Hi, the regional plant protection service is preparing a tender for battery crop-spraying hexacopters, and I want us in it. Its depots lend the machines to farm co-ops, who carry them out by pickup and fly from rough field edges. We would build 3,000 a year. The tender goes to the lowest price that meets the sheet, so parts and assembly, without the battery, must stay under 2,500 dollars. Whatever breaks in a crash has to be cheap too.

The sheet asks for 16 litres of liquid, at most 45 kg at take-off, and 12 minutes in the air on one pack. It must spray anything from 1 to 1.8 litres a minute over a swath of at least 4 m. People fill it from a bucket, so give them an opening of at least 70 mm. It gets wet with chemicals and is rinsed afterwards: IP64. The structure has to take a pull-up at twice the full take-off weight. Packed for the pickup, with its propellers on, it must fit a space 1.25 m square and 0.7 m high, and two people must be able to pack it without tools.

The depots already own the batteries and chargers, so we take their pack as it is: 12 lithium cells, 44.4 V, 22 Ah, 6 kg, in a hard case 152 mm wide, 215 mm long and 95 mm high, with its leads and their QS10 plug at one end. The crew must change it in the field without tools. A depot mechanic should be able to replace a whole broken arm with hex keys and no soldering iron.

# The design

## What the sheet means in newtons and watts

- **Pull-up:** 2 × 45 kg × 9.81 / 6 = 147 N at each rotor. This sizes the arms.
- **Hover:** I expect 25.7 kg dry, so 41.7 kg full: 68 N a rotor.
- **Hard landing:** I allow 3 g at 45 kg, or 331 N a leg. Even without the tank's tie, a leg tube bears 331 × 172 / 375 mm³ = 152 MPa, against a proof stress near 240; its nylon fittings must be worked out and drop-tested.
- **Energy:** the pack holds 44.4 × 22 = 977 Wh. Twelve minutes allows 4.4 kW and leaves a tenth.

## Rotors, fold and body

| Choice | Option | Outcome |
|---|---|---|
| Rotor | 660 mm | About 4.5 kW on average: 92% of the pack in 12 minutes |
| | **762 mm** | About 3.9 kW: 80% of the pack |
| Arms | Fixed | 1.76 m across with blades folded; the limit is 1.25 m |
| | Folding down | The arm reaches 512 mm past its hinge, but lies only 500 mm above the ground; the legs must grow |
| | **Folding sideways** | 1.09 × 1.03 m, with short legs |
| Body | One moulding | Draft of 0.6° opens a 111 mm deep arm socket by 2.3 mm; the arm rattles |
| | **Two shells, welded at the arms' axes** | The flats that take the lift leave the mould to size |
| Battery | On top of the body | 6 kg sits 184 mm higher, where the flight electronics belong |
| | **In a bay on the tank** | Slides out to the rear, under the body |

The power figures use the mean mass of 33.7 kg, a rotor figure of merit of 0.7 and a drive efficiency of 0.85. Rotor axes 824 mm from the centre leave 62 mm between neighbouring discs.

## Turning the propellers

A direct-drive outrunner of 100 rpm per volt turns at 4,440 rpm unloaded at 44.4 V, so no gearbox is needed. I estimate 147 N near 3,600 rpm, hence 68 N near 2,450 rpm. Hovering then takes about 760 W at the shaft, or 3.0 N m, against 3.4 N m rated. Full lift would take 6.4 N m against a peak of 5.5, so the motor tops out near 125 N. That is still 1.7 times the weight at 45 kg.

Two 6901 bearings carry a 12 mm shaft. The lower one takes the thrust, 147 N against a static rating of about 1.4 kN. Twelve slots in the bell draw air up through the windings.

Each blade swings on a 12 mm bush round an M6 bolt. At 4,400 rpm it pulls with an estimated 2,740 N: 2,740 / (2 × 20.1 mm²) = 68 MPa of shear in the bolt. Glass-filled nylon blades serve the price better than laid-up carbon.

## An arm that folds but does not rattle

The fold's pin is vertical, so lift bends across it: 147 N × 0.454 m = 67 N m. An M5 bolt cannot hold that alone. The outer hinge therefore lies in a half-round tongue, and a threaded sleeve with a cone squeezes both together. To free it, the sleeve is moved 40 mm outward by hand: about five turns, then a slide.

Outboard is a 35 × 32 mm carbon tube. Where it leaves the hinge it bears 147 × 376 / 1,268 mm³ = 44 MPa. The opening for the leads near the pod is a notch that the load test must cover. The same tube in aluminium would weigh 208 g instead of 118 g.

Inboard is an octagonal aluminium stub, because it needs flats and tapped holes. At the body it bears 96 N m, about 37 MPa. A root cap closes two jaws on it.

## Tank, legs and spray

The HDPE tank hangs by four M6 bolts on brackets clamped to the legs, and so ties the legs together against splaying. Its filler is 80 mm wide. Eight flat-fan tips, in pairs under the side and rear rotors, give 0.9 L/min at 1 bar and 2 L/min at 4.8 bar. The pump's bypass opens at 5 bar.

## Materials and processes at 3,000 a year

| Pieces | Material | Process | What it asks of the shape |
|---|---|---|---|
| Body shells | PA6-GF30 | Moulded, welded | 1.6 mm ribs, draft from the seam |
| Sleeves, root caps, folding clips, leg fittings | PA6-GF30 | Moulded; inner threads cut | Cored pockets |
| Blades | PA6-GF30 | Moulded | Parting on the twisted mean line, roots cored from below |
| Arm stubs | Aluminium 6061-T6 | Extruded, drawn, sawn, tapped | One constant section |
| Pod bases, clamps, arm hinges | Aluminium A380 | Die-cast, machined | Draft, stock on the seats |
| Hubs, straps | Aluminium 6061-T6 | Forged, machined | 3° draft |
| Bells; shafts | Aluminium 6061-T6; stainless 420 | Turned, milled; turned, ground | Grinding reliefs |
| Tank | HDPE | Rotation moulded | 3.3 mm wall, rounded edges |
| Legs, skids | Aluminium 6061-T6 | Sawn tube | Straight |
| Battery plate, radar bracket | Aluminium 5052-H32 | Laser-cut; bracket bent | 2 mm sheet |
| Canopy; tray; belly cover | ASA; ABS; PC-ABS | Moulded | Even walls |

Arm tubes, motors' electrical parts, speed controllers, pump, nozzles, hose fittings and flight electronics are bought.

## Leads and hoses through the fold

Each arm's power pair and throttle lead run inside it, with three loose turns in the stub to feed the fold. The spray hose passes an eye 55 mm inboard of the pivot, where folding does not lengthen its way. A 200 A plug on a rear leg feeds a distribution board in the body's well; each arm's power pair plugs into that board, its throttle lead into the flight controller. Potted controllers, gaskets, grommets and a bung in each stub are there to keep spray out; the board also needs lacquer, which isn't in the model yet.

## Building and mending

The shells are welded and the board fitted, then the landing gear. Arms with their motors go in next, then belly cover, tank, nozzles, electronics, canopy, propellers and battery.

To change an arm, the mechanic removes battery, canopy and tray, unplugs the arm and its hose, pulls the bung, takes out the stub's four M3 screws, loosens the root cap and draws the arm out. The satellite mast is clamped to one stub and must be moved across. Its lock nut would take a spanner, so two ribs on the mast's base keep the nut from turning.

## Check against the sheet

| Target | Verdict |
|---|---|
| Under 2,500 dollars, cheap crash parts | Not costed, so parts and assembly must be priced before we bid; moulded nylon body and blades, and six arms that share their main parts, serve it; the die-cast hinges add cost |
| 16 litres | To be tested by filling; estimated 16 to 17 |
| 45 kg | To be weighed: my sum of the pieces is 41.7 kg full, only 7% under; it overruns the mass budget of 22.6 kg dry, 38.6 kg full, by 3.1 kg, so that budget must be revised |
| 12 minutes | To be tested; the rotors take a calculated 80% of the pack |
| 1 to 1.8 L/min | Met: 0.9 to 2 at the tips |
| 4 m swath | To be tested; rotor wash decides it |
| 70 mm opening | Met: 80 mm; the camera overhangs its rear half, so it is filled from the front |
| IP64 | To be tested; the motors are open to spray and dust, so their windings and magnets need a sealing coat, not yet specified |
| Twice full weight | To be tested; on my estimate the hinges bear 83 and 71 MPa, against a proof stress near 160; see below. The nylon sleeves, body and blades still have to be worked out |
| 1.25 × 1.25 × 0.7 m packed | Met: 1.09 × 1.03 × 0.60 m |
| Packing without tools | Met; all arms must go part of the way before any goes home |
| Depot's pack, changed without tools | To be tested: thumb screw, spring catch, sliding plate and plug need no tools, but the straps pass only 2 mm under the belly cover. Where a strap overlaps itself, 0.5 mm is left, less than the tank can stray, so bay or cover must give more room |
| Arm changed with hex keys | Met, also for the arm with the satellite mast, whose base keeps its lock nut from turning |

The pull-up decides the hinges' material. In glass-filled nylon, with 60 MPa allowed as a lasting stress, I estimate that the inner hinge would hold 106 N and the outer 125 N. That covers the hover but not 147 N held for long. Both are therefore die-cast in A380: the inner bears 60 × 147 / 106 = 83 MPa and the outer 60 × 147 / 125 = 71 MPa, against a proof stress near 160. That doubles their weight, by 0.7 kg for the six arms, and adds cost. Aluminium does not yield to the hinge screws as nylon does, so the stub's socket is milled straight for its full depth.

Other trade-offs:
- The welded body cannot be opened.
- The battery plate's thumb screw can be left loose, and alone it would then let the pack slide out in flight. A spring catch beside it drops a 3 mm pin into the tank as the plate comes home; the crew lifts its knob to pass the tank's rear edge on the way in, and again to draw the pack out. The tank's inserts can stray by 1.5 mm, far more than the pin's play, so the plate's three are set hot in a jig.
- Pulling the main plug is the only isolation. The rotors can start while someone fills the tank or reaches for that plug, so every machine must come with a card that gives the crew's drill: throttles cut at the radio's motor switch before anyone steps up and kept cut until all have stepped back, plug pulled before filling. Tests must show that the switch cannot trip in flight. The drill does not prevent a start through a radio or controller fault while someone reaches for the plug. That hazard stays open: it calls for an isolator that can be worked from outside the rotors' reach, and the model has none.
- The blades' wave washers lie in a 0.8 mm gap, and DIN 137 makes this size thicker than that. They are stamped to order from 0.3 mm spring steel, 1.2 mm high before they are fitted. The gap squeezes them by only 0.4 mm, so 0.1 mm more or less changes their push by a quarter, and their friction will scatter.

design.py (build123d, millimetres) builds the pieces and their assembly, and ends with product, the parts list, where each made piece names the folder of its shop programs. Its other words: bodies: what moves as one, the first standing still; joins: how the copies of a body hold; joints: a tree, each at 0 in the pose drawn; stops: copies that meet at the end of a range; cables: drawn only; order: each copy with the way it comes from, and how far; show: about six seconds of the product at work; slings: cloth or cord fast to two bodies; carries: the load of its use; yearly: how many are made in a year; spec: the ratings, loads, sizes and flows of such a product; drives: what moves each axis; tools: tool points with their payload; balances: it walks, flies, swims or balances. Part 1 of 4:

FILE: design.py
"""Six-rotor crop sprayer, 16 litres: folding arms, direct-drive pods, hanging tank and four drop nozzles."""

import functools
import math

from build123d import *


# ---- Layout. The nose points to -y; arm 1 lies along +x and the others follow anticlockwise.
ARMS = 6
ARM_STEP = 360 / ARMS
ARM_Z = 500
ROTOR_R = 824
HINGE_R = 370
FOLD = 115
SPRAY_ARMS = 4
WALL = 3
DRAFT = 0.6
SHUT_OFF = 5  # lean of an edge where a mould shuts on itself
SHALLOW = 48  # walls that meet at a sharper bend get an inside radius
INSIDE_R = 1  # half the wall of ribs and covers
DIE_DRAFT, FORGE_DRAFT = 2, 3
DRILL_POINT, REAM = 118, 0.2
# Coarse threads in the plastics: diameter, pitch, depth, the groove's width at its root, flank angle
COLLAR_THREAD, LOCK_THREAD = (45, 3, 1.2, 0.9, 30), (51, 4, 1.5, 1.2, 30)
FILLER_THREAD, OUTLET_THREAD = (98, 5, 1.4, 2.65, 0), (38, 4, 1.2, 2.15, 0)  # square, and milled on the tank
COLLAR_D, LOCK_D, FILLER_D, OUTLET_D = (size[0] for size in (COLLAR_THREAD, LOCK_THREAD, FILLER_THREAD, OUTLET_THREAD))
THREAD_PLAY, CONE_PLAY, THREAD_RELIEF = 0.4, 0.04, 1.5  # plays on the diameter; relief in pitches
RELIEF_SHORT = 0.25  # the grooving tool keeps off a cap's floor
GRIP, STRETCH = 0.4, 1  # of sprung clips and of rubber sockets on their tubes
CLEAR = {3: 3.4, 4: 4.5, 5: 5.5, 6: 6.6}
INSERT_D, INSERT_L, INSERT_DEEP = 4, 5, 7  # M3 brass insert

# ---- Centre body, about the point where the arms' axes meet
BODY_TOP, BODY_CHINE, BODY_BOTTOM, BODY_TUCK = 26, -26, -40, 7
ROOT_R, ROOT_HALF = 156, 29
WAIST, CHEEK, NOSE = (132, 49), (125, 98), (42, 168)
WELL_R, STRIP_HALF = 58, 20
RIB = 1.6
RIB_RINGS = (WELL_R + 2, 82, 105, 128, ROOT_R - 2)
RUNGS = sorted((*RIB_RINGS, 145))
FLUTES, FLUTE_PITCH, FLUTE_W, TUCK_RIBS = 5, 8, 6.5, (9.5, 28.5, 37)
SHELL_PIN_D = 4
STUB_SCREWS = (RIB_RINGS[1], RIB_RINGS[3])
SCREW_WELL_D, SCREW_WELL_BOSS = 7.5, 11
DECK_Z = 20
COLLAR_L, COLLAR_JAW, JAW_CONE_FROM, JAW_CONE_D, JAW_CONE = 15, 24, 12, 42.4, 14
SOCKET_MOUTH = ROOT_R + COLLAR_L + 2
POST_D = 8
TRAY_POST, BOARD_Z = (47, 27), -34
BELLY_POST = (68, 45)
CANOPY_POST, CANOPY_POST_Z = (38, 140), 40
LEG_POSTS_X, LEG_POST_Y = (86, 110), 19
CAMERA_SCREW = (19, -6)
FLOOR_HOLE, GROMMET_HOLE = (98, 33), 12  # an XT30 or antenna plug passes before the split grommet goes in
LAMP_HOLE_D, LEAD_HOLE_Z, STATUS_Z = 8, 9, 4

# ---- Canopy, from its rim. Rows: y, crown height, crease x and height, valley x and height, edge height
GASKET_T, GASKET_W, GASKET_SQUEEZE = 3, 3.2, 1  # closed-cell foam
CANOPY_Z = BODY_TOP + GASKET_T - GASKET_SQUEEZE
CANOPY_WALL, CANOPY_H, CANOPY_LEAN, CANOPY_CORNER, CANOPY_EDGE = 2, 56, 0.12, 6, 3
SKIRT_DROP, SKIRT_OUT, SKIRT_SEAT, ARCH, VISOR = 11, 2.6, 1.6, (15, 25), (39, 42)
ROOF_HALF = 170
ROOF = [(-180, 11, 112, 5, 134, 2, -1), (-135, 29, 108, 19, 130, 15, 9), (-90, 41, 100, 29, 122, 20, 13),
        (-45, 48, 90, 40, 116, 24, 11), (0, 51, 83, 46, 114, 26, 10), (45, 50, 81, 45, 114, 22, 8),
        (90, 44, 78, 37, 112, 15, 6), (135, 31, 76, 22, 112, 9, 4), (180, 12, 76, 5, 114, 0, -3)]
CANOPY_WELL_D, CANOPY_HOLE = 7, 3.6  # ISO 273 coarse

# ---- Tray, board and belly cover
TRAY_L, TRAY_W, TRAY_T, TRAY_CORNER = 118, 72, 2.5, 8
BOARD_T, BOARD_GAP, POD_SOCKET_R = 2, 1, 32
SMALL_SOCKET, MAIN_PAD = (7, 6), (-20, 8)
XT90, XT30, MAIN_LEADS = (10.9, 5.6), (5, 1.8), (2 * MAIN_PAD[1], 6)  # pitch and hole of the pins
MAIN_LEAD_D, POD_LEAD_D, POD_LEAD_AT = 8.5, 4.5, (5, 10)  # 6 and 12 AWG silicone wire
BELLY_DEEP, BELLY_WALL, BELLY_OVER = 19, 2, 2.5
BELLY_SEAL_T, BELLY_SEAL_GAP, BELLY_SEAL_OVER = 1.5, 1, (0.5, 5)
BELLY_RIM = [(74, 51), (30, 69)]
BELLY_HOLE_Z = -BELLY_DEEP / 2

# ---- Arm stub and root cap
TUBE_D, TUBE_BORE = 35, 32
STUB_AF, STUB_CORNER, STUB_BORE = 35, 8, 29
STUB_FROM, STUB_L = 60, 302
SOCKET_AF, SOCKET_OUT, SOCKET_CORNER = STUB_AF + 0.2, 41, 6  # the stub is drawn after extrusion, to 0.05 across its flats
CAP_D, CAP_FROM, CAP_TO, CAP_BORE, CAP_RIBS = 50, 1.5, 18.5, 36.8, 36
CAP_TIGHT = -24  # turned so that the thread's flanks bear against the cone's thrust

# ---- Fold, about the arm's axis at the pivot's station; the arm swings toward +y
PIVOT_Y, PIVOT_HOLE = 30, 5.2
HINGE_BACK, HINGE_D = -57, 44
HINGE_SCREWS, HINGE_PAD_D, HINGE_PAD = (-48, -26), 8, 22.7  # the screws' tips stay 0.2 inside the stub's wall
HINGE_PLUG_X, HINGE_PLUG_D = -37, 11
FLANGE_FROM, FLANGE_TO, FLANGE_D = -8, 10, 48
EAR_R, EAR_IN, EAR_OUT, EAR_BACK, EAR_FLOOR = 8, 12.15, 20.5, -19, 22
EAR_POCKETS = [(-16.5, -7, 14, 25), (-16.5, -5, 27, 34), (-4.5, 7.5, 16.5, 25), (5, 7.5, 27, 33)]
EAR_CORE, HEEL_POCKET = (-16, -7.5, 16.5, 19.5), (-6.5, 6.5, -25.3, -22.8)
LUG_POCKETS = [[(4.5, 21), (13, 21), (13, 23), (6.5, 28.5), (3, 25)], [(-3.5, 35), (-0.5, 35), (-1.7, 37.5), (-2.9, 37.5)]]
TONGUE_TO, TONGUE_BORE, TONGUE_D, TONGUE_TIP_D, TONGUE_GAP = 54, 40.04, 47.4, 44.4, 0.1
TONGUE_ROOT_D, GUSSET_R = 50, 6  # the root bears 17 MPa at full thrust
LOCK_TO, LOCK_TURNS, SLEEVE_THREAD = 38, 10, 24
SLEEVE_FROM = FLANGE_TO + 2 * LOCK_THREAD[1]  # half a turn is left to draw the cone tight
LUG_R, LUG_HALF, LUG_TO = 6.5, 12, FLANGE_TO + GUSSET_R
RIDER_D, RIDER_FROM, RIDER_TO = 48.35, 19.5, 23.5  # the band at the outer hinge's root: tightened, the tongue's flanks draw the sleeve's crests onto it
KNUCKLE_D, KNUCKLE_FROM, KNUCKLE_TO, KNUCKLE_BORE, TUBE_STOP = 40, 10.3, 78, 35.25, 14
TUBE_SCREW_X, TUBE_SCREW_TURNS, TUBE_SCREW_SEAT = 33, (-40, 40), 20.8
LINER_D, LINER_BORE, LINER_L = TUBE_BORE, 25, 14
SLEEVE_D, SLEEVE_L, SLEEVE_END_D, SLEEVE_BORE, SLEEVE_RIBS = 57, 70, 44.5, 40.4, 24
WIPER_CORD, WIPER_GROOVE, WIPER_W, WIPER_Z, SLEEVE_LIP, SLEEVE_LIP_BORE = 1.5, 37.5, 2, 66.5, 63, 35.6
CLIP_Y, CLIP_SWING, CLIP_REACH, CLIP_SLANT, CLIP_HOLE = -30, 100, 81.5, 24, 4.2  # the tube crosses the jaw aslant, so the jaw is that much longer than wide
CLIP_EYE, CLIP_IN, CLIP_OUT, CLIP_WEB, CLIP_RING, CLIP_MOUTH = 5, 7, 16, 3, 44.4, 28.5
CLIP_SPRING = (10, 4.2, 0.7)  # disc spring as fitted; its 500 N give the clip 0.9 N m of friction
CLIP_POCKETS = [[(5.5, 9.4), (13, 9.4), (13, 13.6), (5.5, 13.6)], [(15, 1), (21, 1), (21, 11.4), (15, 13)], [(23, 1), (29, 1), (29, 9.6), (23, 10.8)],
                [(31, 1), (37, 1), (37, 9.6), (31, 9.6)], [(39, 1), (47.6, 1), (51.4, 11.4), (39, 9.8)]]
EYE_X, EYE_Z, EYE_D = -55, -34, 8.5  # this far inboard of the pivot, the hose's way gets no longer as the arm folds
TUBE_FROM, TUBE_TO = HINGE_R + TUBE_STOP, 872

# ---- Pod, about the point where the rotor's axis meets the tube's
MOTOR_D = 92
POD_FLOOR, POD_RIM = 20.5, 36
POD_DECK = POD_FLOOR + WALL
DECK_END, DECK_HALF, DECK_SKIRT = -156, 21, 13
FIN_FROM, FIN_TO, FIN_YS, FIN_T = -122, -48, (15.5, 20), 2
AIR_SLOT, AIR_SLOT_R, AIR_SLOT_TURNS = (14, 5.5), 34, (60, 75, 90, 105, 120)
DOWEL_X, DOWEL_D, DOWEL_L, DOWEL_HOLE = 27, 4, 8, 3.98  # it sets the rotor's axis upright on the tube
SADDLE_HALF_L, SADDLE_HALF_W, SADDLE_GAP, CRADLES = 36, 21.5, 1, (-34, -19, 19, 34)
CLAMP_SCREW, CLAMP_BOSS_D, CLAMP_EAR, CLAMP_TAPPED, CLAMP_DRILLED = (26, 24), 9, 7, 11, 14
BOSS_D, BOSS_FOOT_D, BOSS_BORE, STATOR_Z, BOSS_TOP = 30, 33, 21, 37, 56
BEARING_BORE, BEARING_D, BEARING_W, BEARING_RING = 12, 24, 6, 15.8  # bearing 6901-2RS with C3 play for its tight seat
BEARING_Z, BEARING_SEAT, RING_ROOM = POD_FLOOR + 1, BEARING_D - 0.02, 33  # tight up to 100 C, and fitted with retaining compound
LEAD_WAY_X, LEAD_WAY, LEAD_WAY_CORNER, PHASE_WAY = -144, (15, 25), 6, 14  # the pod's XT90 plug passes before the split grommet goes in
COVER_FROM, COVER_TO, COVER_H, COVER_WALL, COVER_NOSE_H, COVER_SLOPE = DECK_END + 1, -47, 23, 2, 15, 35
COVER_SCREWS = [(x, y) for x in (-130, -66) for y in (-24.5, 24.5)]
COVER_LUG_W, COVER_LUG_T = 8, 3
STATOR_D, STATOR_H, SLOTS, MAGNETS = 81, 20, 36, 42
YOKE_BORE, MAGNET_BORE = 88, 82
BELL_TOP, BELL_LIP, BELL_PAD, BELL_FOOT, BELL_HUB_D, BELL_BORE = 66, 61.5, 60, 57, 20, 12.97
FAN_SLOTS, FAN_SLOT_W, FAN_SLOT_R, FAN_TOP = 12, 14, 34, 64  # the bell is a radial fan that draws air up through the windings
SHAFT_END, SHAFT_SEAT_D, SHAFT_HEAD_D, SHAFT_HEAD_H, PILOT_PLAY = 18, 13, 16, 2.5, 0.1
RING_GROOVE, GROOVE_W, RING_D, RING_T = 11.5, 1.1, 15.1, 1  # DIN 471
LENS_D, LENS_WALL, LENS_LAP, LENS_OUT, LENS_POST_D = 40, 2, 6, 9, 8

# ---- Propeller, from the bell's top
BLADE_PIVOT, BLADE_FOLD = 36, 93
HUB_W, HUB_T, HUB_BLOCK, HUB_EAR_T, HUB_STOCK = 24, 8, 19.35, 4, 1
HUB_SCREW, HUB_EAR, STRAP_SCREW = (11, 16.5), (17, 21), 14.5
ROOT_D, SHIM_D, SHIM_T = 32, 24, 0.6
ROOT_T, BLADE_DRAFT = 10, 1  # the root fills the fork between its washers and runs into the neck without a step
BUSH_D, BUSH_L, ROOT_HOLE, WAVE = 12, 12, 12.2, (24, 13)
HUB_TOP, WAVE_GAP = HUB_T + BUSH_L, BUSH_L - ROOT_T - 2 * SHIM_T
STRAP_T, STRAP_RIB_W, STRAP_RIB_T = 3, 14, 2.6
BLADE_BOLT, BLADE_BOLT_HOLE = 6, 6.2
BLADE_EDGE = 0.9
# Rows: distance from the pivot, chord, share of the chord that leads, pitch angle, thickness, rise
BLADE = [(28, 36, 0.48, 5, 11, 0), (42, 44, 0.45, 11, 10.2, 0.3), (60, 55, 0.43, 15, 8, 0.8), (82, 64, 0.42, 16.5, 6, 1.4),
         (110, 66, 0.42, 15, 4.8, 2.1), (130, 64.5, 0.42, 13.5, 4.3, 2.6), (150, 62, 0.43, 12, 4, 3.1), (200, 54, 0.44, 10, 3.6, 4.4), (250, 45, 0.45, 8.5, 3.1, 5.6),
         (295, 37, 0.45, 7.5, 2.6, 6.8), (325, 30, 0.43, 7, 2.2, 7.5), (338, 24, 0.36, 6.5, 1.9, 7.8), (345, 15, 0.2, 6.5, 1.5, 8)]
NECK_TO, EDGE_FROM = 15, 82  # between these the root's flanks thin down to the blade's edges
# Root and neck are cored from below by a ring of blind holes round the eye; the outboard four run on as channels between ribs
ROOT_CORES, ROOT_CORE_R, CHANNEL_R, CHANNEL_SKIN, CHANNEL_RUN_OUT = 10, 12, 1.5, 3.2, 15
# Rows: the channel's place toward the leading edge at the neck; where its floor turns to run out (from the pivot, toward the leading edge, up)
CHANNELS = [(-11, 58, -10.5, -1.9), (-3.5, 72, -2, 1.2), (3.5, 78, 6.5, 3.6), (11, 76, 15, 4.9)]
KEEPER_W, KEEPER_BAND, KEEPER_T, KEEPER_TURN = 10, 5, 3, 120
KEEPER_R = ROTOR_R + DECK_END - KEEPER_W
KEEPER_TRAVEL = KEEPER_R - HINGE_R - SLEEVE_FROM - SLEEVE_L
KEEPER_LOOP = [(14, 38), (60, 64), (64, 84), (40, 97)]

# ---- Nozzle rod, from the pad under the pod
ROD_AT, ROD_LEAN = (-12, -30), 10
ROD_D, ROD_BORE, ROD_FROM, ROD_L = 14, 12, 14, 116
FOOT_SCREW, FOOT_W, FOOT_T, BOOT_D, BOOT_L, FOOT_TAPPED, FOOT_DRILLED = 16, 24, 4, 22, 40, 5.5, 7.5
PIN_D, PIN_L, PIN_IN, EYELET_D = 2, 20, 7, 4.5
TIP_SPREAD, TIP_DROP = 18, 194
HOSE_D, FEED_D, FEED_BORE, BARB_D = 8, 12, 8, 9
HOSE_CLIP_W, HOSE_CLIP_T, HOSE_CLIP_WRAP, ARM_CLIP_R, LEG_CLIP_Z = 8, 1.6, 35, 691, 396
HOSE_BAND_T = 3
ARM_EYE_Z = -TUBE_D / 2 - HOSE_BAND_T - EYE_D / 2
FORK, FORK_AT, FORK_Z = 28, (14, 26), 335

# ---- Landing gear
LEG_D, LEG_BORE, LEG_Y, LEG_LEAN = 20, 17, 68, 21
SKID_X, SKID_Z, SKID_L = 279, 13, 590
SEAT_D, SEAT_OUT, SLIT = 20.1, 27, 1.5
LEG_FROM, LEG_L = 18, 453
LEG_FLANGE_T, LEG_SOCKET_L, LEG_BOLT_DOWN, LEG_FLAT = 4, 46, 32, 12.5
TEE_HALF, TEE_H, TEE_SCREW = 22, 46, (17, 36)
PINCH_HALF, PINCH_R = 5.5, 4.5
SKID_FOOT_L = 30
LEG_EYE_Y = -LEG_D / 2 - HOSE_CLIP_T - EYE_D / 2
BRACKET_H, BRACKET_FLOOR, BRACKET_SCREWS, PINCH_X, NUT_CHANNEL = 34, 4.5, (10, 26), 18, 10.7
HOLDER_Z, HOLDER_H, HOLDER_PANEL = 338, 24, 4
MAIN_PLUG, MAIN_PLUG_L, PLUG_SCREW, PLUG_FLANGE, PLUG_FLANGE_T = (17, 36), 28, 23, 28, 3  # QS10 plug

# ---- Antenna mast
MAST_R, MAST_D, MAST_BORE, MAST_FROM, MAST_TO = 248, 12, 10, 21, 90
MAST_BASE_D, MAST_BASE_W, MAST_BASE_TOP, MAST_PINCH_Z = 42, 20, 38, -25

# ---- Tank, in the product's frame. Facets: a point, and the bearing and rise of the outward normal
TANK_WALL, TANK_EDGE, TANK_BLEND = 3.3, 10, 5
TANK_TOP, TANK_BAY, TANK_SHOULDER, TANK_BELT, TANK_CHINE, TANK_SUMP = 352, 338, 286, 258, 214, 127
TANK_HALF, TANK_NOSE, TANK_BOW, TANK_STERN, TANK_TAIL = 160, -218, -126, 112, 204
PUMP_SLOPE, BELLY_SLOPE, CHIN_SLOPE = 30, 14, 25
TAIL_FOOT, SUMP_BACK, SUMP_FRONT = (0, TANK_TAIL, 243), (0, -100, TANK_SUMP), (0, -166, TANK_SUMP)
TOP_FACET, CHINE_FACET, TAIL_FACET = ((0, 0, TANK_TOP), 0, 90), ((118, 0, 160), 0, -65), ((0, TANK_TAIL, TANK_BELT), 90, 12)
SLOPE_FACET, BELLY_FACET = (TAIL_FOOT, 90, PUMP_SLOPE - 90), (SUMP_BACK, 90, BELLY_SLOPE - 90)
FACETS = [TOP_FACET, ((0, 0, TANK_SUMP), 0, -90),
          ((TANK_HALF, 0, TANK_SHOULDER), 0, 35), ((TANK_HALF, 0, TANK_BELT), 0, 0), ((TANK_HALF, 0, TANK_CHINE), 0, -38), CHINE_FACET,
          ((TANK_HALF, TANK_BOW, TANK_SHOULDER), -46, 20), ((TANK_HALF, TANK_BOW, TANK_BELT), -46, 0), ((TANK_HALF, TANK_BOW, TANK_CHINE), -46, -26),
          ((TANK_HALF, TANK_STERN, TANK_BELT), 37, 16), ((TANK_HALF, TANK_STERN, TANK_BELT), 37, 0), ((TANK_HALF, TANK_STERN, 236), 37, -48),
          ((0, -120, TANK_TOP), -90, 72), ((0, TANK_NOSE, 0), -90, 0), (SUMP_FRONT, -90, -CHIN_SLOPE),
          TAIL_FACET, (TAIL_FOOT, 90, 0), SLOPE_FACET, BELLY_FACET]
BAY_HALF, LEDGE_X, LEDGE_HALF, NOTCH_X, NOTCH_HALF, NOTCH_Z = 84, 124, 90, 108, 30, 292
TANK_BOLT_X, TANK_BOLT_HOLE, BOLT_POCKET_Z, BOLT_POCKET = 144, 10.5, 230, 17
TANK_SPACER = (10, CLEAR[6])  # it takes the bolt's preload off the tank's eye
GULLY_HALF, GULLY_FROM, GULLY_TO, GULLY_DEEP = 22, -50, 70, 7
FILLER_Y, TURRET_D, TURRET_FROM, TURRET_TO = -192, 116, 200, 350
FILLER_TOP, FILLER_BORE, NECK_RELIEF = 374, 80, 0.3
OUTLET_Y, OUTLET_END, OUTLET_BORE = -130, 109, 24
LID_D, LID_H, LID_WALL, LID_LOBES, LID_BOSS_D, LID_BOSS_H, VENT_D = 103, 22, 2.5, 12, 20, 6, 4
LID_BUTTON_D, LID_GROOVE = 30, (3.7, 6)  # the tether's ring turns in the groove under the button
SEAL_T, SQUEEZE, FILLER_SEAL, OUTLET_SEAL = 2, 0.3, (FILLER_D - 0.4, FILLER_BORE + 2), (OUTLET_D - 2.4, OUTLET_BORE + 4.5)
DRAIN_CAP_H, DRAIN_THREAD, DRAIN_THREAD_PITCH, DRAIN_BOSS_H = 16, 13.16, 1.337, 6  # G1/4 for the elbow
TETHER_T, TETHER_W, TETHER_Z = 2, 14, 3.5
TANK_INSERT_D, TANK_INSERT_L, TANK_INSERT_THREAD, TANK_INSERT_TAPER = 8, 10, 8, 2  # set hot in blind pockets, not moulded in; a jig places the battery plate's three
TANK_INSERT_WAIST = (6.5, 5, 7)  # its diameter, and the depths between which it lies
# Spare inserts for other pumps and sensors, in pairs: x and y (on the tail, x and z)
SPARE_BELLY, SPARE_SLOPE, SPARE_CHINE, SPARE_GULLY = [(40, 62), (92, 34)], [(40, 106)], [(104, -45), (104, -75)], [(10, -32), (10, -2)]
SPARE_TOP, SPARE_TAIL = [(101.5, -112), (101.5, 112)], [(40, 270), (40, 316)]
PUMP_ALONG, PUMP_SCREW, PUMP_SPARE_HOLES, PUMP_FOOT_T, PUMP_AXIS_Z = 60, (36, 20), (10, 30), 6, 33
PUMP_HOLE, PUMP_WASHER = 5.5, (12, 4.3, 1)  # four holes of the feet are drilled out under ISO 7093 washers, since the tank's inserts stray by 1.5
RADAR_Y, RADAR_Z, RADAR_SCREW, RADAR_SIZE, RADAR_EAR = -246, 258, (35, 10), 58, 3
SHELF_Z, SHELF_HALF, SHELF_TOP, SHELF_TAIL, SHELF_SCREW, BEND_R = 232, 27, 278, 26, (17, 17), 2
SHELF_SLOT = 6.5  # the second screw's slot takes up the tank's shrinkage

# ---- Battery and its plate
PLATE_W, PLATE_FROM, PLATE_TO, PLATE_T, PLATE_CORNER = 160, -114, 136, 2, 10
PLATE_TAB, LATCH_Y, PLATE_SCREW_Y, SHOULDER_D, SHOULDER_L = 22, 150, -120, 5, 3.6
PLATE_SLOT_YS = (-50, 20, 90)
SLOT_MOUTH, PLATE_BUSH_D, LATCH_L, PLATE_BREAK = 16, 7, 10, 0.4
PLATE_CATCH, CATCH_PIN_D, CATCH_REACH = (24, 130), 3, 6  # off the middle, so that its pin passes the latch's insert
STRAP_X, STRAP_YS, WEBBING_W, WEBBING_T = 68, (-55, 50), 25, 1.5
PLATE_Z = TANK_BAY + WEBBING_T  # the plate rides on the straps
BATTERY_W, BATTERY_FROM, BATTERY_TO, BATTERY_H = 152, -110, 105, 95


# ---------------------------------------------------------------- Outlines and features

ALONG_X = Plane.YZ  # sketch in y, z
ALONG_Y = Plane.XZ  # sketch in x, z; heights run toward -y
CUT = Mode.SUBTRACT


def tan(angle):
    return math.tan(math.radians(angle))


def cos(angle):
    return math.cos(math.radians(angle))


def sin(angle):
    return math.sin(math.radians(angle))


def swung(point, angle, about=(0, 0)):
    x, y = point
    return about[0] + x * cos(angle) - y * sin(angle), about[1] + x * sin(angle) + y * cos(angle)


def corners(point):
    x, y = point
    return [(x, y), (-x, y), (-x, -y), (x, -y)]


def all_round(quarter):
    """An outline that is symmetric about both axes, from its first quarter."""
    half = [*quarter, *[(-x, y) for x, y in quarter[::-1]]]
    return [*half, *[(-x, -y) for x, y in half]]


def both_sides(half):
    return [*half, *[(-x, y) for x, y in half[::-1]]]


def anticlockwise(points):
    area = sum(a[0] * b[1] - b[0] * a[1] for a, b in zip(points, points[1:] + points[:1]))
    return points if area > 0 else points[::-1]


def inset(points, by):
    """A polygon with every side moved inward."""
    points, out = anticlockwise(list(points)), []
    for a, b, c in zip(points[-1:] + points[:-1], points, points[1:] + points[:1]):
        m, n = (Vector(p[1] - q[1], q[0] - p[0]).normalized() for p, q in ((a, b), (b, c)))
        shift = (m + n) * (by / (1 + m.dot(n)))
        out.append((b[0] + shift.X, b[1] + shift.Y))
    return out


def oblong(x0, x1, y0, y1):
    return [(x0, y0), (x1, y0), (x1, y1), (x0, y1)]


def octagon(across):
    return [swung((across / 2 / cos(22.5), 0), 22.5 + 45 * k) for k in range(8)]


def outline(points, radius=0):
    with BuildSketch() as sketch:
        Polygon(*anticlockwise(list(points)), align=None)
        if radius:
            fillet(sketch.vertices(), radius)
    return sketch.face()


def stadium(length, width):
    with BuildSketch() as sketch:
        SlotOverall(length, width)
    return sketch.face()


def tapered(levels, on=Plane.XY):
    """A solid with flat sides through polygons at heights."""
    rings = [[on.from_local_coords((x, y, z)) for x, y in points] for points, z in levels]
    sides = [(low[k - 1], low[k], high[k], high[k - 1]) for low, high in zip(rings, rings[1:]) for k in range(len(low))]
    return Solid(Shell([Face(Wire.make_polygon(ring)) for ring in (rings[0], rings[-1], *sides)]))


def parted(points, half, draft, on=Plane.XY):
    """A polygon drawn both ways from a parting plane, with draft."""
    return tapered([(inset(points, abs(z) * tan(draft)), z) for z in (-half, 0, half)], on)


def eased(room, mouth):
    """A pocket with its corners rounded; its mouth, at the height given."""
    sides = {}
    for face in room.faces():
        for edge in face.edges():
            sides.setdefault(edge, []).append(face.normal_at(edge @ 0.5))
    return room.fillet(INSIDE_R, [edge for edge, (a, b) in sides.items() if a.get_angle(b) > SHALLOW and abs(edge.center().Z - mouth) > 0.01])


def core_out(cells, mouth, floor, on=Plane.XY):
    """Drafted pockets that keep a moulding's walls even."""
    add([tapered([(inset(cell, 0), mouth), (inset(cell, abs(floor - mouth) * tan(1)), floor)], on) for cell in cells], mode=CUT)


def pad(shape, z0, z1, draft=0, radius=0, on=Plane.XY, mode=Mode.ADD):
    """Extrudes a polygon, or a sketch that is symmetric about x, from z0 to z1; it narrows that way by the draft."""
    way = 1 if z1 > z0 else -1
    sketch = shape if isinstance(shape, Face) else outline([(x, way * y) for x, y in shape], radius)
    solid = extrude(sketch, abs(z1 - z0), taper=draft, clean=False, mode=Mode.PRIVATE)
    add(Plane(on.offset(z0).origin, on.x_dir, on.z_dir * way) * solid, mode=mode)


def block(x0, x1, y0, y1, z0, z1, radius=0, mode=Mode.ADD):
    pad(oblong(x0, x1, y0, y1), z0, z1, radius=radius, mode=mode)


def peg(spot, d, z0, z1, draft=0, on=Plane.XY):
    base = Plane(on.from_local_coords((*spot, z0)), on.x_dir, on.z_dir * (1 if z1 > z0 else -1))
    high = abs(z1 - z0)
    return Solid.make_cone(d / 2, d / 2 - high * tan(draft), high, base) if draft else Solid.make_cylinder(d / 2, high, base)


def bosses(spots, d, z0, z1, draft=0, on=Plane.XY):
    add([peg(spot, d, z0, z1, draft, on) for spot in spots])


def holes(spots, d, z0, z1, draft=0, on=Plane.XY):
    add([peg(spot, d, z0, z1, draft, on) for spot in spots], mode=CUT)


def turned(profile, on=Plane.XY, mode=Mode.ADD):
    """Revolves (diameter, height) corners about the plane's normal."""
    face = Face(Wire.make_polygon([on.from_local_coords((d / 2, 0, z)) for d, z in profile]))
    revolve(face, Axis(on.origin, on.z_dir), mode=mode)


def tube_seat(d, mouth, floor, raw, on=Plane.XY, draft=DRAFT):
    """A bore with a lead-in; it is moulded small, with draft, and drilled to size."""
    inward = 1 if floor > mouth else -1
    small = d - 0.4 - 2 * abs(floor - mouth) * tan(draft)
    wall = [(d - 0.4, mouth + 0.7 * inward), (small, floor)] if raw else [(d, mouth + 0.5 * inward), (d, floor)]
    turned([(0, mouth), (d + 1, mouth), *wall, (0, floor + inward * wall[-1][0] / 2 / tan(DRILL_POINT / 2))], on, CUT)


def thread_grooves(size, root_d, rim_d, start, end):
    """Turns of a right-hand groove about z, which passes +x at the height start."""
    _, pitch, _, wide, angle = size
    tip, flank = wide / 2, wide / 2 + abs(rim_d - root_d) / 2 * tan(angle)
    section = Face(Wire.make_polygon([(root_d / 2, 0, -tip), (rim_d / 2, 0, -flank), (rim_d / 2, 0, flank), (root_d / 2, 0, tip)]))
    turn = Solid.sweep(section, Edge.make_helix(pitch, pitch, rim_d / 2), is_frenet=True)
    return [Pos(0, 0, start + k * pitch) * turn for k in range(math.ceil((end - start) / pitch))]


def threaded_neck(size, start, end):
    """A round spigot from z = 0, with a thread from start to its end."""
    d, pitch, deep, *_ = size
    core = d - 2 * deep - 0.1
    with BuildPart() as neck:
        turned([(0, -1), (core, -1), (core, start), (d, start + deep), (d, end - deep), (core, end), (0, end)])
        add(thread_grooves(size, d - 2 * deep, d + 0.4, pitch * (start // pitch - 1), end + pitch / 2), mode=CUT)
    return neck.solid()


def threaded_bore(size, mouth, floor, raw, on=Plane.XY, ledge=0):
    """The mate of a neck that stands on the plane. The thread runs out on a chamfer at each end. It is moulded plain; relief and thread are turned"""
    d, pitch, deep, *_ = size
    major, relief = d + THREAD_PLAY, floor - THREAD_RELIEF * pitch
    minor = major - 2 * deep
    foot = minor - 2 * (floor - relief) * tan(1)
    step = [(foot, floor - ledge), (foot, floor)] if ledge else []
    back = [(minor, relief), (foot, floor)] if raw else [(minor, relief - deep - 0.1), (major + 0.2, relief), (major + 0.2, floor - ledge), *step]
    turned([(0, mouth), (major + 0.4, mouth), (minor + 2 * (relief - mouth - deep) * tan(0.8), mouth + deep), *back, (0, floor)], on, CUT)
    if not raw:
        add([on * turn for turn in thread_grooves(size, major, minor - 0.4, pitch * (mouth // pitch - 0.5), relief + pitch * 0.3)], mode=CUT)


def drilled(mouth, along, d, depth):
    section = Face(Wire.make_polygon([(0, 0, 0), (d / 2, 0, 0), (d / 2, 0, depth), (0, 0, depth + d / 2 / tan(DRILL_POINT / 2))]))
    return Plane(mouth, z_dir=along) * Solid.revolve(section, 360, Axis.Z)


def grip_ribs(count, root, crest, width, z0, z1, draft=DRAFT):
    """Ribs along a round knob, between two diameters."""
    rib = [(root / 2, -width * 0.7), (crest / 2, -width / 2), (crest / 2, width / 2), (root / 2, width * 0.7)]
    one = tapered([(rib, z0), (inset(rib, abs(z1 - z0) * tan(draft)), z1)])
    with PolarLocations(0, count):
        add(one)


CENTRE = [(0, 0)]

# A piece's function with raw=True gives it as it leaves the mould, before it is drilled or bored.

# ---------------------------------------------------------------- Centre body and its covers

BODY_QUARTER = [(ROOT_R, ROOT_HALF), WAIST, CHEEK, swung((ROOT_R, -ROOT_HALF), ARM_STEP), swung((ROOT_R, ROOT_HALF), ARM_STEP), NOSE]
BODY_PLAN = all_round(BODY_QUARTER)
WELL_PLAN = [swung((WELL_R, side * STRIP_HALF), ARM_STEP * k) for k in range(ARMS) for side in (-1, 1)]
LEG_POSTS = [(x, LEG_Y + side * LEG_POST_Y) for side in (-1, 1) for x in LEG_POSTS_X]
UNDER_POSTS = [spot for post in (*LEG_POSTS, BELLY_POST) for spot in corners(post)]
STUB_SPOTS = [swung((r, 0), ARM_STEP * k) for k in range(ARMS) for r in STUB_SCREWS]
FLOOR_HOLES = corners(FLOOR_HOLE)[:3]
CAMERA_SPOTS = [(side * CAMERA_SCREW[0], CAMERA_SCREW[1]) for side in (-1, 1)]
CAMERA_POSTS = [(x, WALL + 1 - NOSE[1]) for x, _ in CAMERA_SPOTS]
DECK_HOLES = [(CAMERA_SCREW[0] / 2, side * (NOSE[1] - 17)) for side in (-1, 1)]
ANTENNA_WAY = Plane(((WAIST[0] + CHEEK[0]) / 2, (WAIST[1] + CHEEK[1]) / 2, LEAD_HOLE_Z), z_dir=(WAIST[1] - CHEEK[1], CHEEK[0] - WAIST[0], 0))
# Drilled holes for the camera's inserts and the leads: mouth, direction, diameter, depth
LOWER_HOLES = [*[((x, -NOSE[1], z), (0, 1, 0), INSERT_D, INSERT_DEEP + 1) for x, z in CAMERA_SPOTS], *[((*spot, BODY_BOTTOM), (0, 0, 1), GROMMET_HOLE, WALL + 1) for spot in FLOOR_HOLES]]
UPPER_HOLES = [*[((x, y, DECK_Z), (0, 0, -1), GROMMET_HOLE, WALL + 1) for x, y in DECK_HOLES], (ANTENNA_WAY.origin, ANTENNA_WAY.z_dir, GROMMET_HOLE, WALL + 1),
               *[((DECK_HOLES[0][0], side * NOSE[1], LEAD_HOLE_Z), (0, -side, 0), d, WALL + 1) for side, d in ((-1, GROMMET_HOLE), (1, LAMP_HOLE_D))]]


def body_hull():
    lean = BODY_TOP * tan(DRAFT)
    return tapered([(inset(BODY_PLAN, by), z) for by, z in ((lean, BODY_TOP), (0, 0), (lean, BODY_CHINE), (BODY_TUCK, BODY_BOTTOM))])


def over_floor():
    """All that lies above the hull's floor and its tucked-in edge."""
    return tapered([(inset(BODY_PLAN, by), z) for by, z in ((0, BODY_TOP), (0, BODY_CHINE + 2.5 * WALL), (BODY_TUCK + 0.65 * WALL, BODY_BOTTOM + WALL))])


def pocket(cell, mouth, floor):
    """The room between the ribs that run along a cell's sides."""
    return tapered([(inset(cell, RIB / 2), mouth), (inset(cell, RIB / 2 + abs(floor - mouth) * tan(DRAFT)), floor)])


def quartered(cells):
    return [[(sx * x, sy * y) for x, y in cell] for cell in cells for sx, sy in corners((1, 1))]


def rib_cells():
    """The web of ribs: a ladder over each arm, deep cells over the legs, and grids under the nose and tail decks."""
    ladder = [oblong(a, b, 0, side * STRIP_HALF) for a, b in zip(RUNGS, RUNGS[1:]) for side in (-1, 1)]
    rim = inset(BODY_PLAN, ROOT_R - RIB_RINGS[-1])
    p, q, r, s = LEG_POSTS
    a = [(x, STRIP_HALF) for x in (RIB_RINGS[0], *LEG_POSTS_X, RIB_RINGS[-1])]
    b = [swung((x, -STRIP_HALF), ARM_STEP) for x in RIB_RINGS]
    c = [swung((x, STRIP_HALF), ARM_STEP) for x in RIB_RINGS]
    brace = swung((r[0] * cos(ARM_STEP) + r[1] * sin(ARM_STEP), -STRIP_HALF), ARM_STEP)
    flank = (rim[1][0] + (rim[2][0] - rim[1][0]) * (s[1] - rim[1][1]) / (rim[2][1] - rim[1][1]), s[1])
    deep = [[a[0], a[1], p, b[0]], [b[0], p, (p[0], b[1][1]), b[1]], [b[1], (p[0], b[1][1]), r, brace], [a[1], a[2], q, p],
            [p, q, s, r], [a[2], a[3], rim[0], rim[1], q], [q, rim[1], flank, s], [r, flank, rim[2], rim[3], b[4], brace]]
    x, post = CAMERA_SCREW[0], CANOPY_POST
    grids = [[(0, c[0][1]), c[0], c[1], (0, c[1][1])], [(0, c[1][1]), c[1], c[2], (0, c[2][1])],
             oblong(0, x, c[2][1], c[3][1]), [(x, c[2][1]), c[2], c[3], (x, c[3][1])],
             oblong(0, x, c[3][1], post[1]), [(x, c[3][1]), c[3], c[4], rim[4], post, (x, post[1])],
             oblong(0, x, post[1], rim[5][1]), [(x, post[1]), post, rim[4], rim[5], (x, rim[5][1])]]
    deck = both_sides([c[0], c[4], rim[4], rim[5]])
    return ladder, quartered(deep), quartered(grids), [deck, [(x, -y) for x, y in deck]]


def shell_socket():
    """The room for a stub between the two shells, with draft from their seam. A tapering lead-in eases the sides of its mouth"""
    half, flat = SOCKET_AF / 2, SOCKET_AF / 2 * tan(22.5)
    levels = [(flat, -half), (half, -flat), (half + flat * tan(DRAFT), 0), (half, flat), (flat, half)]
    way_in = peg((0, 0), STUB_BORE, WELL_R - 2, STUB_FROM + 1, on=ALONG_X)
    flare = [(ROOT_R - 1.9, half - 1), (ROOT_R + 1.1, half + 2), (SOCKET_MOUTH + 1, half + 2)]
    lead_in = parted([*flare, *[(x, -y) for x, y in flare[::-1]]], flat, SHUT_OFF)
    return tapered([(oblong(STUB_FROM - (half - abs(z)) * tan(DRAFT), SOCKET_MOUTH, -y, y), z) for y, z in levels]).fuse(way_in, lead_in)


def less_tuck_ribs(room):
    """A pocket under the nose or tail deck, less the short ribs of the tucked-in edge with their rounded roots."""
    ribs = quartered([oblong(x - RIB / 2, x + RIB / 2, NOSE[1] - BODY_TUCK - 2, NOSE[1] - 1) for x in TUCK_RIBS])
    room = room.cut(*[tapered([(inset(rib, 0), BODY_BOTTOM), (inset(rib, BODY_BOTTOM * tan(DRAFT)), 0)]) for rib in ribs]).solid()
    roots = [edge for edge in room.edges() if abs(edge.center().Z - BODY_BOTTOM / 2) < 0.01 and abs(edge.center().Y) > NOSE[1] - 2 * WALL]
    return room.fillet(INSIDE_R, roots) if roots else room


@functools.cache
def body_form():
    """Each arm has a closed socket under ribs, which ends in two threaded jaws; the root cap closes them on the flats that take the lift."""
    ladder, deep, grids, decks = rib_cells()
    hull, inside, seat = body_hull(), over_floor(), SOCKET_OUT / 2
    sleeve = tapered([(octagon(SOCKET_OUT), x) for x in (0, ROOT_R)], ALONG_X)
    flutes = [oblong(*RUNGS[-2:], y - FLUTE_W / 2, y + FLUTE_W / 2) for y in (FLUTE_PITCH * (k - FLUTES // 2) for k in range(FLUTES))]
    cells = [eased(pocket(cell, face, 0).cut(sleeve).solid(), face) for face, row in ((BODY_TOP, ladder), (BODY_BOTTOM, ladder[:-2] + flutes)) for cell in row]
    rooms = [Rot(0, 0, ARM_STEP * k) * cell for k in range(ARMS) for cell in cells]
    rooms += [eased((pocket(cell, BODY_TOP, BODY_BOTTOM) & inside).solid(), BODY_TOP) for cell in deep]
    rooms += [less_tuck_ribs(eased(pocket(cell, BODY_BOTTOM, DECK_Z - WALL), BODY_BOTTOM)) for cell in grids]
    rooms += [eased(pocket(cell, BODY_TOP, DECK_Z), BODY_TOP) for cell in decks]
    well = tapered([(inset(WELL_PLAN, -abs(z) * tan(DRAFT)), z) for z in (BODY_TOP, 0, BODY_BOTTOM)])
    collar = ALONG_X.offset(ROOT_R) * threaded_neck(COLLAR_THREAD, 1.5, JAW_CONE_FROM).fuse(peg((0, 0), JAW_CONE_D, JAW_CONE_FROM, COLLAR_L, JAW_CONE))
    jaws = (collar & parted(oblong(0, ROOT_R + COLLAR_L - 0.1, -COLLAR_JAW / 2, COLLAR_JAW / 2), COLLAR_D, DRAFT)).solid()
    with BuildPart() as part:
        add(hull)
        add([*rooms, well], mode=CUT)
        posts = [peg(spot, SCREW_WELL_BOSS, face, math.copysign(seat - 1, face), -DRAFT) for spot in STUB_SPOTS for face in (BODY_TOP, BODY_BOTTOM)]
        posts += [peg(spot, POST_D, BODY_BOTTOM + 1, BODY_BOTTOM + INSERT_DEEP + WALL, DRAFT) for spot in UNDER_POSTS]
        posts += [peg(spot, POST_D, CANOPY_POST_Z, DECK_Z - 1, -DRAFT) for spot in corners(CANOPY_POST)]
        posts += [peg(spot, POST_D - 2, CAMERA_SCREW[1] - POST_D / 2, 0, -DRAFT) for spot in CAMERA_POSTS]
        posts += [peg((x * out, y * out), d, 0, end, DRAFT) for x, y in corners(TRAY_POST) for end in (BODY_TOP, BOARD_Z) for out, d in ((1, POST_D + 1), (1.11, POST_D - 3))]
        add([*posts, *[jaws.transformed(rotate=(0, 0, ARM_STEP * k)) for k in range(ARMS)]])
        bores = [peg(spot, SCREW_WELL_D, face, math.copysign(seat, face), DRAFT) for spot in STUB_SPOTS for face in (BODY_TOP, BODY_BOTTOM)]
        bores += [peg(spot, CLEAR[3], side * seat, side * STUB_BORE / 2, DRAFT) for spot in STUB_SPOTS for side in (1, -1)]
        for spots, mouth, floor in ((UNDER_POSTS, BODY_BOTTOM, BODY_BOTTOM + INSERT_DEEP), (corners(CANOPY_POST), CANOPY_POST_Z, DECK_Z - 1),
                                    (corners(TRAY_POST), BODY_TOP, WALL), (corners(TRAY_POST), BOARD_Z, -2 * WALL)):
            step = mouth + math.copysign(INSERT_L, floor - mouth)
            bores += [bore for spot in spots for bore in (peg(spot, INSERT_D, mouth, step), peg(spot, INSERT_D, step, floor, DRAFT))]
        add(bores, mode=CUT)
        with PolarLocations(0, ARMS):
            add(shell_socket(), mode=CUT)
    return part.part


# The body is two shells, welded along all their ribs at the arms' axes, so that the sockets leave the mould to size

def make_centre_body(raw=False):
    with BuildPart() as part:
        add(body_form())
        split(bisect_by=Plane.XY, keep=Keep.BOTTOM)
        holes(corners(TRAY_POST), SHELL_PIN_D + 0.1, 0, -WALL, 1)
        holes(CAMERA_POSTS, 2.5, 0, CAMERA_SCREW[1] - 1.5, 1)
        if not raw:
            add([drilled(*row) for row in LOWER_HOLES], mode=CUT)
    return part.part


def make_upper_shell(raw=False):
    with BuildPart() as part:
        add(body_form())
        split(bisect_by=Plane.XY, keep=Keep.TOP)
        bosses(corners(TRAY_POST), SHELL_PIN_D, 0, 0.5 - WALL, 1)
        if not raw:
            add([drilled(*row) for row in UPPER_HOLES], mode=CUT)
    return part.part


def canopy_form(wall=0):
    """A faceted skirt under an arched spine with a scoop on each side."""
    sections = []
    for y, crown, crease_x, crease_z, valley_x, valley_z, edge in ROOF:
        def at(x, z):
            return Vector(x, y, z - wall * 1.06)
        crease_x, valley_x = crease_x - wall * 0.45, valley_x - wall * 0.3
        scoop = ((crease_x + valley_x) / 2, 0.41 * crease_z + 0.59 * valley_z)
        edges = [Edge.make_spline([at(-crease_x, crease_z), at(0, crown), at(crease_x, crease_z)]), Edge.make_line(at(ROOF_HALF, -CANOPY_H), at(-ROOF_HALF, -CANOPY_H))]
        for s in (1, -1):
            edges += [Edge.make_spline([at(s * crease_x, crease_z), at(s * scoop[0], scoop[1]), at(s * valley_x, valley_z), at(s * ROOF_HALF, edge)], parameters=[0, 1, 2, 5]),
                      Edge.make_line(at(s * ROOF_HALF, edge), at(s * ROOF_HALF, -CANOPY_H))]
        sections.append(Wire(edges))
    levels = [(-SKIRT_DROP, 1, wall - SKIRT_OUT - 0.5), (0, 1, wall - SKIRT_OUT), (CANOPY_H, 1 - CANOPY_LEAN, wall * 1.08 - SKIRT_OUT)]
    if wall:
        seat = 0.26
        levels[:2] = [(0, 1, SKIRT_SEAT), (CANOPY_H * seat, 1 - CANOPY_LEAN * seat, wall * 1.08 - SKIRT_OUT)]
    rims = [Plane.XY.offset(z) * outline(inset([(x * size, y * size) for x, y in BODY_PLAN], by), CANOPY_CORNER).outer_wire() for z, size, by in levels]
    form = (Solid.make_loft(rims, ruled=True) & Solid.make_loft(sections)).solid()
    roof = ShapeList(face for face in form.faces() if face.normal_at().Z > 0.6)
    return eased(form, 0) if wall else form.fillet(CANOPY_EDGE, list(dict.fromkeys(roof.edges())))


def canopy_arches():
    """Notches in the skirt over the six root caps and the camera."""
    def notch(size, r, turn):
        shape = both_sides([(size[1], -SKIRT_DROP - 1), (size[0], -0.5)])
        return Rot(0, 0, turn) * tapered([(shape, r - 6), (shape, r + 6)], ALONG_X)
    return [*[notch(ARCH, ROOT_R, ARM_STEP * k) for k in range(ARMS)], notch(VISOR, NOSE[1], -90)]


def make_canopy(raw=False):
    skin, seat = canopy_form(), CANOPY_POST_Z - CANOPY_Z
    room = canopy_form(CANOPY_WALL).cut(*[peg(spot, CANOPY_WELL_D + 3, seat, CANOPY_H, -1) for spot in corners(CANOPY_POST)])
    with BuildPart() as rebate:
        pad(inset(BODY_PLAN, CANOPY_WALL - SKIRT_OUT - 0.5), -SKIRT_DROP, 0, 2.6, CANOPY_CORNER)
        fillet(rebate.edges().group_by(Axis.Z)[-1], INSIDE_R)
    with BuildPart() as part:
        add(skin)
        wells = [peg(spot, CANOPY_WELL_D, seat + CANOPY_WALL, CANOPY_H, -1) for spot in corners(CANOPY_POST)]
        add([room, rebate.part, *canopy_arches(), *wells, *[peg(spot, CANOPY_HOLE, seat, seat + CANOPY_WALL) for spot in corners(CANOPY_POST) if not raw]], mode=CUT)
    return part.part

def make_canopy_gasket():
    with BuildPart() as part:
        pad(BODY_PLAN, 0, GASKET_T, radius=CANOPY_CORNER)
        pad(inset(BODY_PLAN, GASKET_W), 0, GASKET_T, radius=CANOPY_CORNER, mode=CUT)
    return part.part


def make_controller_tray():
    with BuildPart() as part:
        pad(corners((TRAY_L / 2, TRAY_W / 2)), 0, TRAY_T, 1, TRAY_CORNER)
        holes(corners(TRAY_POST), CLEAR[3], 0, TRAY_T)
    return part.part


BOARD_PORTS = [(MAIN_LEADS, (MAIN_PAD[0], 0), 90), *[(XT90, swung((POD_SOCKET_R, 0), ARM_STEP * k), ARM_STEP * k + 90) for k in range(ARMS)],
               *[(XT30, spot, 0) for spot in corners(SMALL_SOCKET)]]


def make_distribution_board():
    with BuildPart() as part:
        pad(inset(WELL_PLAN, BOARD_GAP), 0, BOARD_T)
        holes(corners(TRAY_POST), 3.2, 0, BOARD_T)
        for (pitch, d), spot, angle in BOARD_PORTS:
            holes([swung((side * pitch / 2, 0), angle, spot) for side in (1, -1)], d, 0, BOARD_T)
    return part.part


def make_belly_cover(raw=False):
    with BuildPart() as part:
        pad(all_round(BELLY_RIM), 0, -BELLY_WALL, 1, 6)
        pad(inset(WELL_PLAN, -BELLY_OVER), 0, -BELLY_DEEP, 1, 6)
        pad(inset(WELL_PLAN, BELLY_WALL - BELLY_OVER), 0, BELLY_WALL - BELLY_DEEP, 1, 4, mode=CUT)
        _, floor, flange, _ = part.faces().filter_by(Plane.XY).sort_by(Axis.Z)
        fillet([*floor.edges(), *flange.inner_wires()[0].edges()], INSIDE_R)
        fillet(part.edges().group_by(Axis.Z)[0], INSIDE_R + BELLY_WALL)
        bosses(corners(BELLY_POST), POST_D - 1, 0, BELLY_SEAL_GAP, 5)
        holes(corners(BELLY_POST), CLEAR[3], BELLY_SEAL_GAP, -BELLY_WALL)
        if not raw:
            holes([(side * MAIN_PAD[1], BELLY_HOLE_Z) for side in (-1, 1)], GROMMET_HOLE, -WELL_R, -WELL_R - 2 * BELLY_OVER, on=ALONG_X)
    return part.part


def make_belly_gasket():
    with BuildPart() as part:
        pad(inset(WELL_PLAN, -BELLY_SEAL_OVER[1]), 0, BELLY_SEAL_T, radius=CANOPY_CORNER)
        pad(inset(WELL_PLAN, -BELLY_SEAL_OVER[0]), 0, BELLY_SEAL_T, radius=CANOPY_CORNER, mode=CUT)
    return part.part


# ---------------------------------------------------------------- Arm and fold

STUB_TAPS = [(r - STUB_FROM, turn) for r in STUB_SCREWS for turn in (90, 270)] + [(HINGE_R + x - STUB_FROM, turn) for x in HINGE_SCREWS for turn in (0, 90, 180, 270)]


def radial(x, turn, r=0):
    """A plane that looks out from the x axis, turned from +y toward +z."""
    return Plane((x, r * cos(turn), r * sin(turn)), (1, 0, 0), (0, cos(turn), sin(turn)))


def make_arm_stub():
    with BuildPart() as part:
        pad(octagon(STUB_AF), 0, STUB_L, radius=STUB_CORNER, on=ALONG_X)
        holes(CENTRE, STUB_BORE, 0, STUB_L, on=ALONG_X)
        add([peg((0, 0), 3, 0, STUB_AF, on=radial(x, turn)) for x, turn in STUB_TAPS], mode=CUT)
    return part.part


CAP_FLOOR = JAW_CONE_FROM + CAP_FROM


def make_root_cap(raw=False):
    """From the body's face. Its cone closes the two jaws on the stub's flats before its mouth reaches the body."""
    lip = COLLAR_L + CAP_FROM
    cone = [(JAW_CONE_D - 2 * (z - JAW_CONE_FROM) * tan(JAW_CONE), z) for z in (lip, CAP_FLOOR)]
    with BuildPart() as part:
        turned([(JAW_CONE_D, CAP_FROM), (CAP_D, CAP_FROM), (CAP_D - 0.4, CAP_TO - 2), (CAP_D - 4, CAP_TO), (CAP_BORE, CAP_TO), (CAP_BORE, lip), *cone])
        grip_ribs(CAP_RIBS, CAP_D - 2, CAP_D + 1.6, 2, CAP_FROM, CAP_TO - 3)
        threaded_bore(COLLAR_THREAD, CAP_FROM, CAP_FLOOR, raw)
    return part.part


TONGUE_CONE = [(TONGUE_D, SLEEVE_FROM + SLEEVE_THREAD), (TONGUE_TIP_D, TONGUE_TO), (0, TONGUE_TO)]
TUBE_SCREWS = [radial(TUBE_SCREW_X, turn) for turn in TUBE_SCREW_TURNS]


def knuckle_cone(d, x):
    return d - 2 * (TONGUE_TO - x) * tan(DRAFT)


def sleeve_cone(z):
    (d0, x0), (d1, x1), _ = TONGUE_CONE
    return d0 + CONE_PLAY + (d1 - d0) * (SLEEVE_FROM + z - x0) / (x1 - x0), z


HEEL_TIP, HEEL_TIP_W = swung((9, CLIP_WEB / 2), CLIP_SWING - 180, (0, CLIP_Y)), 4


def make_inner_hinge(raw=False):
    """Die-cast. The stub's socket, the tongue's trough and the ears' inner faces are cast with stock, and machined."""
    stop = STUB_FROM + STUB_L - HINGE_R
    web = CLIP_WEB / 2
    with BuildPart() as part:
        turned([(0, HINGE_BACK), (HINGE_D + 1.5, HINGE_BACK), (HINGE_D + 1.5, HINGE_BACK + 2), (HINGE_D, HINGE_BACK + 3), (HINGE_D, FLANGE_FROM - 1), (FLANGE_D, FLANGE_FROM + 2),
                (FLANGE_D, FLANGE_TO - 4), (TONGUE_ROOT_D, FLANGE_TO - 1), (TONGUE_ROOT_D, LUG_TO - 3), (TONGUE_D, LUG_TO + 1), *TONGUE_CONE], ALONG_X)
        add(ALONG_X.offset(FLANGE_TO) * threaded_neck(LOCK_THREAD, GUSSET_R, LOCK_TO - FLANGE_TO))
        block(FLANGE_TO, 2 * TONGUE_TO, 0, LOCK_D, -LOCK_D, LOCK_D, GUSSET_R, CUT)
        pad(oblong(0, LOCK_D, -KNUCKLE_D / 2, KNUCKLE_D / 2), LUG_TO + 1, FLANGE_TO, 1, on=ALONG_X, mode=CUT)
        ears = [(EAR_BACK, 6), (FLANGE_TO, 6), (FLANGE_TO, PIVOT_Y + EAR_R / 2), (EAR_R / 2, PIVOT_Y + EAR_R), (EAR_BACK, PIVOT_Y + EAR_R - 2)]
        heel = [(-9, -19), (-9, CLIP_Y + web), (web * tan((180 - CLIP_SWING) / 2), CLIP_Y + web), HEEL_TIP, (HEEL_TIP[0] + HEEL_TIP_W, HEEL_TIP[1]), (9, -19)]
        add(parted(heel, CLIP_IN, 1))
        for side in (1, -1):
            pad(ears, 0, side * EAR_OUT, 1, 3)
            core_out([oblong(*cell) for cell in EAR_POCKETS], side * EAR_OUT, side * (EAR_IN + WALL))
            core_out([oblong(*EAR_CORE)], side * (EAR_IN + WALL), side * (EAR_IN - 0.5))
            bosses([(0, CLIP_Y)], 2 * CLIP_EYE, 0, side * CLIP_IN, 1)
            bosses([(HINGE_PLUG_X, 0)], HINGE_PLUG_D, side * (HINGE_PAD - 2), side * HINGE_PAD, 10)
            core_out([oblong(*HEEL_POCKET)], side * (CLIP_IN + 2), side * web)
            holes([(0, CLIP_Y)], CLIP_HOLE, 0, side * CLIP_IN, -1)
            holes([(0, PIVOT_Y)], PIVOT_HOLE - REAM * raw, side * EAR_OUT, 0, 1 * raw)
        add([peg((0, 0), HINGE_PAD_D, HINGE_PAD, HINGE_PAD - 2, -10, radial(x, 90 * k)) for x in HINGE_SCREWS for k in range(4)])
        pad(oblong(EYE_X - 1.8, EYE_X + 1.8, -7.5, 7.5), 2 - HINGE_D / 2, EYE_Z - 7, 1, 1.2)
        pad(octagon(SOCKET_AF - 0.8 * raw), HINGE_BACK, stop, 1 * raw, SOCKET_CORNER, ALONG_X, CUT)
        turned([(0, stop), (STUB_BORE, stop), (STUB_BORE + 0.2, stop + WALL), (knuckle_cone(TONGUE_BORE, stop + WALL) - 2 * raw, stop + WALL), (TONGUE_BORE - 0.8 * raw, TONGUE_TO), (0, TONGUE_TO)], ALONG_X, CUT)
        pad([(EAR_BACK - 1, EAR_FLOOR), (stop + WALL, EAR_FLOOR), (stop + WALL, 0), (FLANGE_TO, 0), (FLANGE_TO, 2 * PIVOT_Y), (EAR_BACK - 1, 2 * PIVOT_Y)], raw - EAR_IN, EAR_IN - raw, mode=CUT)  # 1 mm of stock covers the core's draft
        if not raw:
            holes([(0, EYE_Z)], EYE_D, EYE_X - 3, EYE_X + 3, on=ALONG_X)
            add([peg((0, 0), CLEAR[3], 0, HINGE_PAD, on=radial(x, 90 * k)) for x in HINGE_SCREWS for k in range(4)], mode=CUT)
    return part.part


def make_outer_hinge(raw=False):
    """The sleeve presses it into the tongue at both ends: by the band at its root, and by its half of the cone."""
    pivot = (0, PIVOT_Y)
    floor, barrel = EAR_FLOOR - PIVOT_Y, KNUCKLE_D - 2
    tail = [swung(p, -FOLD, pivot) for p in ((-2, floor), (-10, floor), (-10, floor + 4), (-3, 3), (2, -4))]
    neck = [(2, 17), (KNUCKLE_FROM + 1, 17), (KNUCKLE_FROM + 1, 14), (RIDER_TO - 1, 14), (RIDER_TO - 1, 20), (LUG_TO, 20), (LUG_TO, 25), (4, 35), (-4, 26)]
    band = [(barrel, RIDER_FROM - 0.4), (RIDER_D, RIDER_FROM), (RIDER_D, RIDER_TO), (barrel, RIDER_TO + 0.4)]
    with BuildPart() as part:
        turned([(0, band[0][1]), *band, (barrel, TONGUE_CONE[0][1] - 0.4), *TONGUE_CONE], ALONG_X)
        block(0, TONGUE_TO, TONGUE_GAP, LOCK_D, -LOCK_D, LOCK_D, mode=Mode.INTERSECT)
        turned([(0, KNUCKLE_FROM), (knuckle_cone(KNUCKLE_D, KNUCKLE_FROM), KNUCKLE_FROM), (KNUCKLE_D, TONGUE_TO), (KNUCKLE_D, KNUCKLE_TO - 1), (KNUCKLE_D - 1.6, KNUCKLE_TO), (0, KNUCKLE_TO)], ALONG_X)
        add([parted(shape, LUG_HALF, 1) for shape in (neck, tail)])
        add([peg((0, 0), HINGE_PAD_D, TUBE_SCREW_SEAT, TUBE_SCREW_SEAT - 2.6, -52, face) for face in TUBE_SCREWS])
        for side in (1, -1):
            bosses([pivot], 2 * LUG_R, 0, side * LUG_HALF, 1)
            holes([pivot], PIVOT_HOLE - REAM * raw, side * LUG_HALF, 0, 1 * raw)
            core_out(LUG_POCKETS, side * LUG_HALF, side * 2)
        holes(CENTRE, TUBE_BORE + 1.2 - raw, KNUCKLE_FROM, TUBE_STOP, -1, ALONG_X)
        tube_seat(KNUCKLE_BORE, KNUCKLE_TO, TUBE_STOP, raw, ALONG_X, 1)
        if not raw:
            add([peg((0, 0), 4.1, 0, TUBE_SCREW_SEAT, on=face) for face in TUBE_SCREWS], mode=CUT)
    return part.part


def make_tube_liner():
    """Two screws pass through hinge and tube into it: they clock the tube and hold it without the bond"""
    with BuildPart() as part:
        add(ALONG_X.offset(TUBE_SCREW_X - LINER_L / 2) * tube(LINER_D, LINER_BORE, LINER_L))
        add([peg((0, 0), 4, 0, LINER_D, on=face) for face in TUBE_SCREWS], mode=CUT)
    return part.part
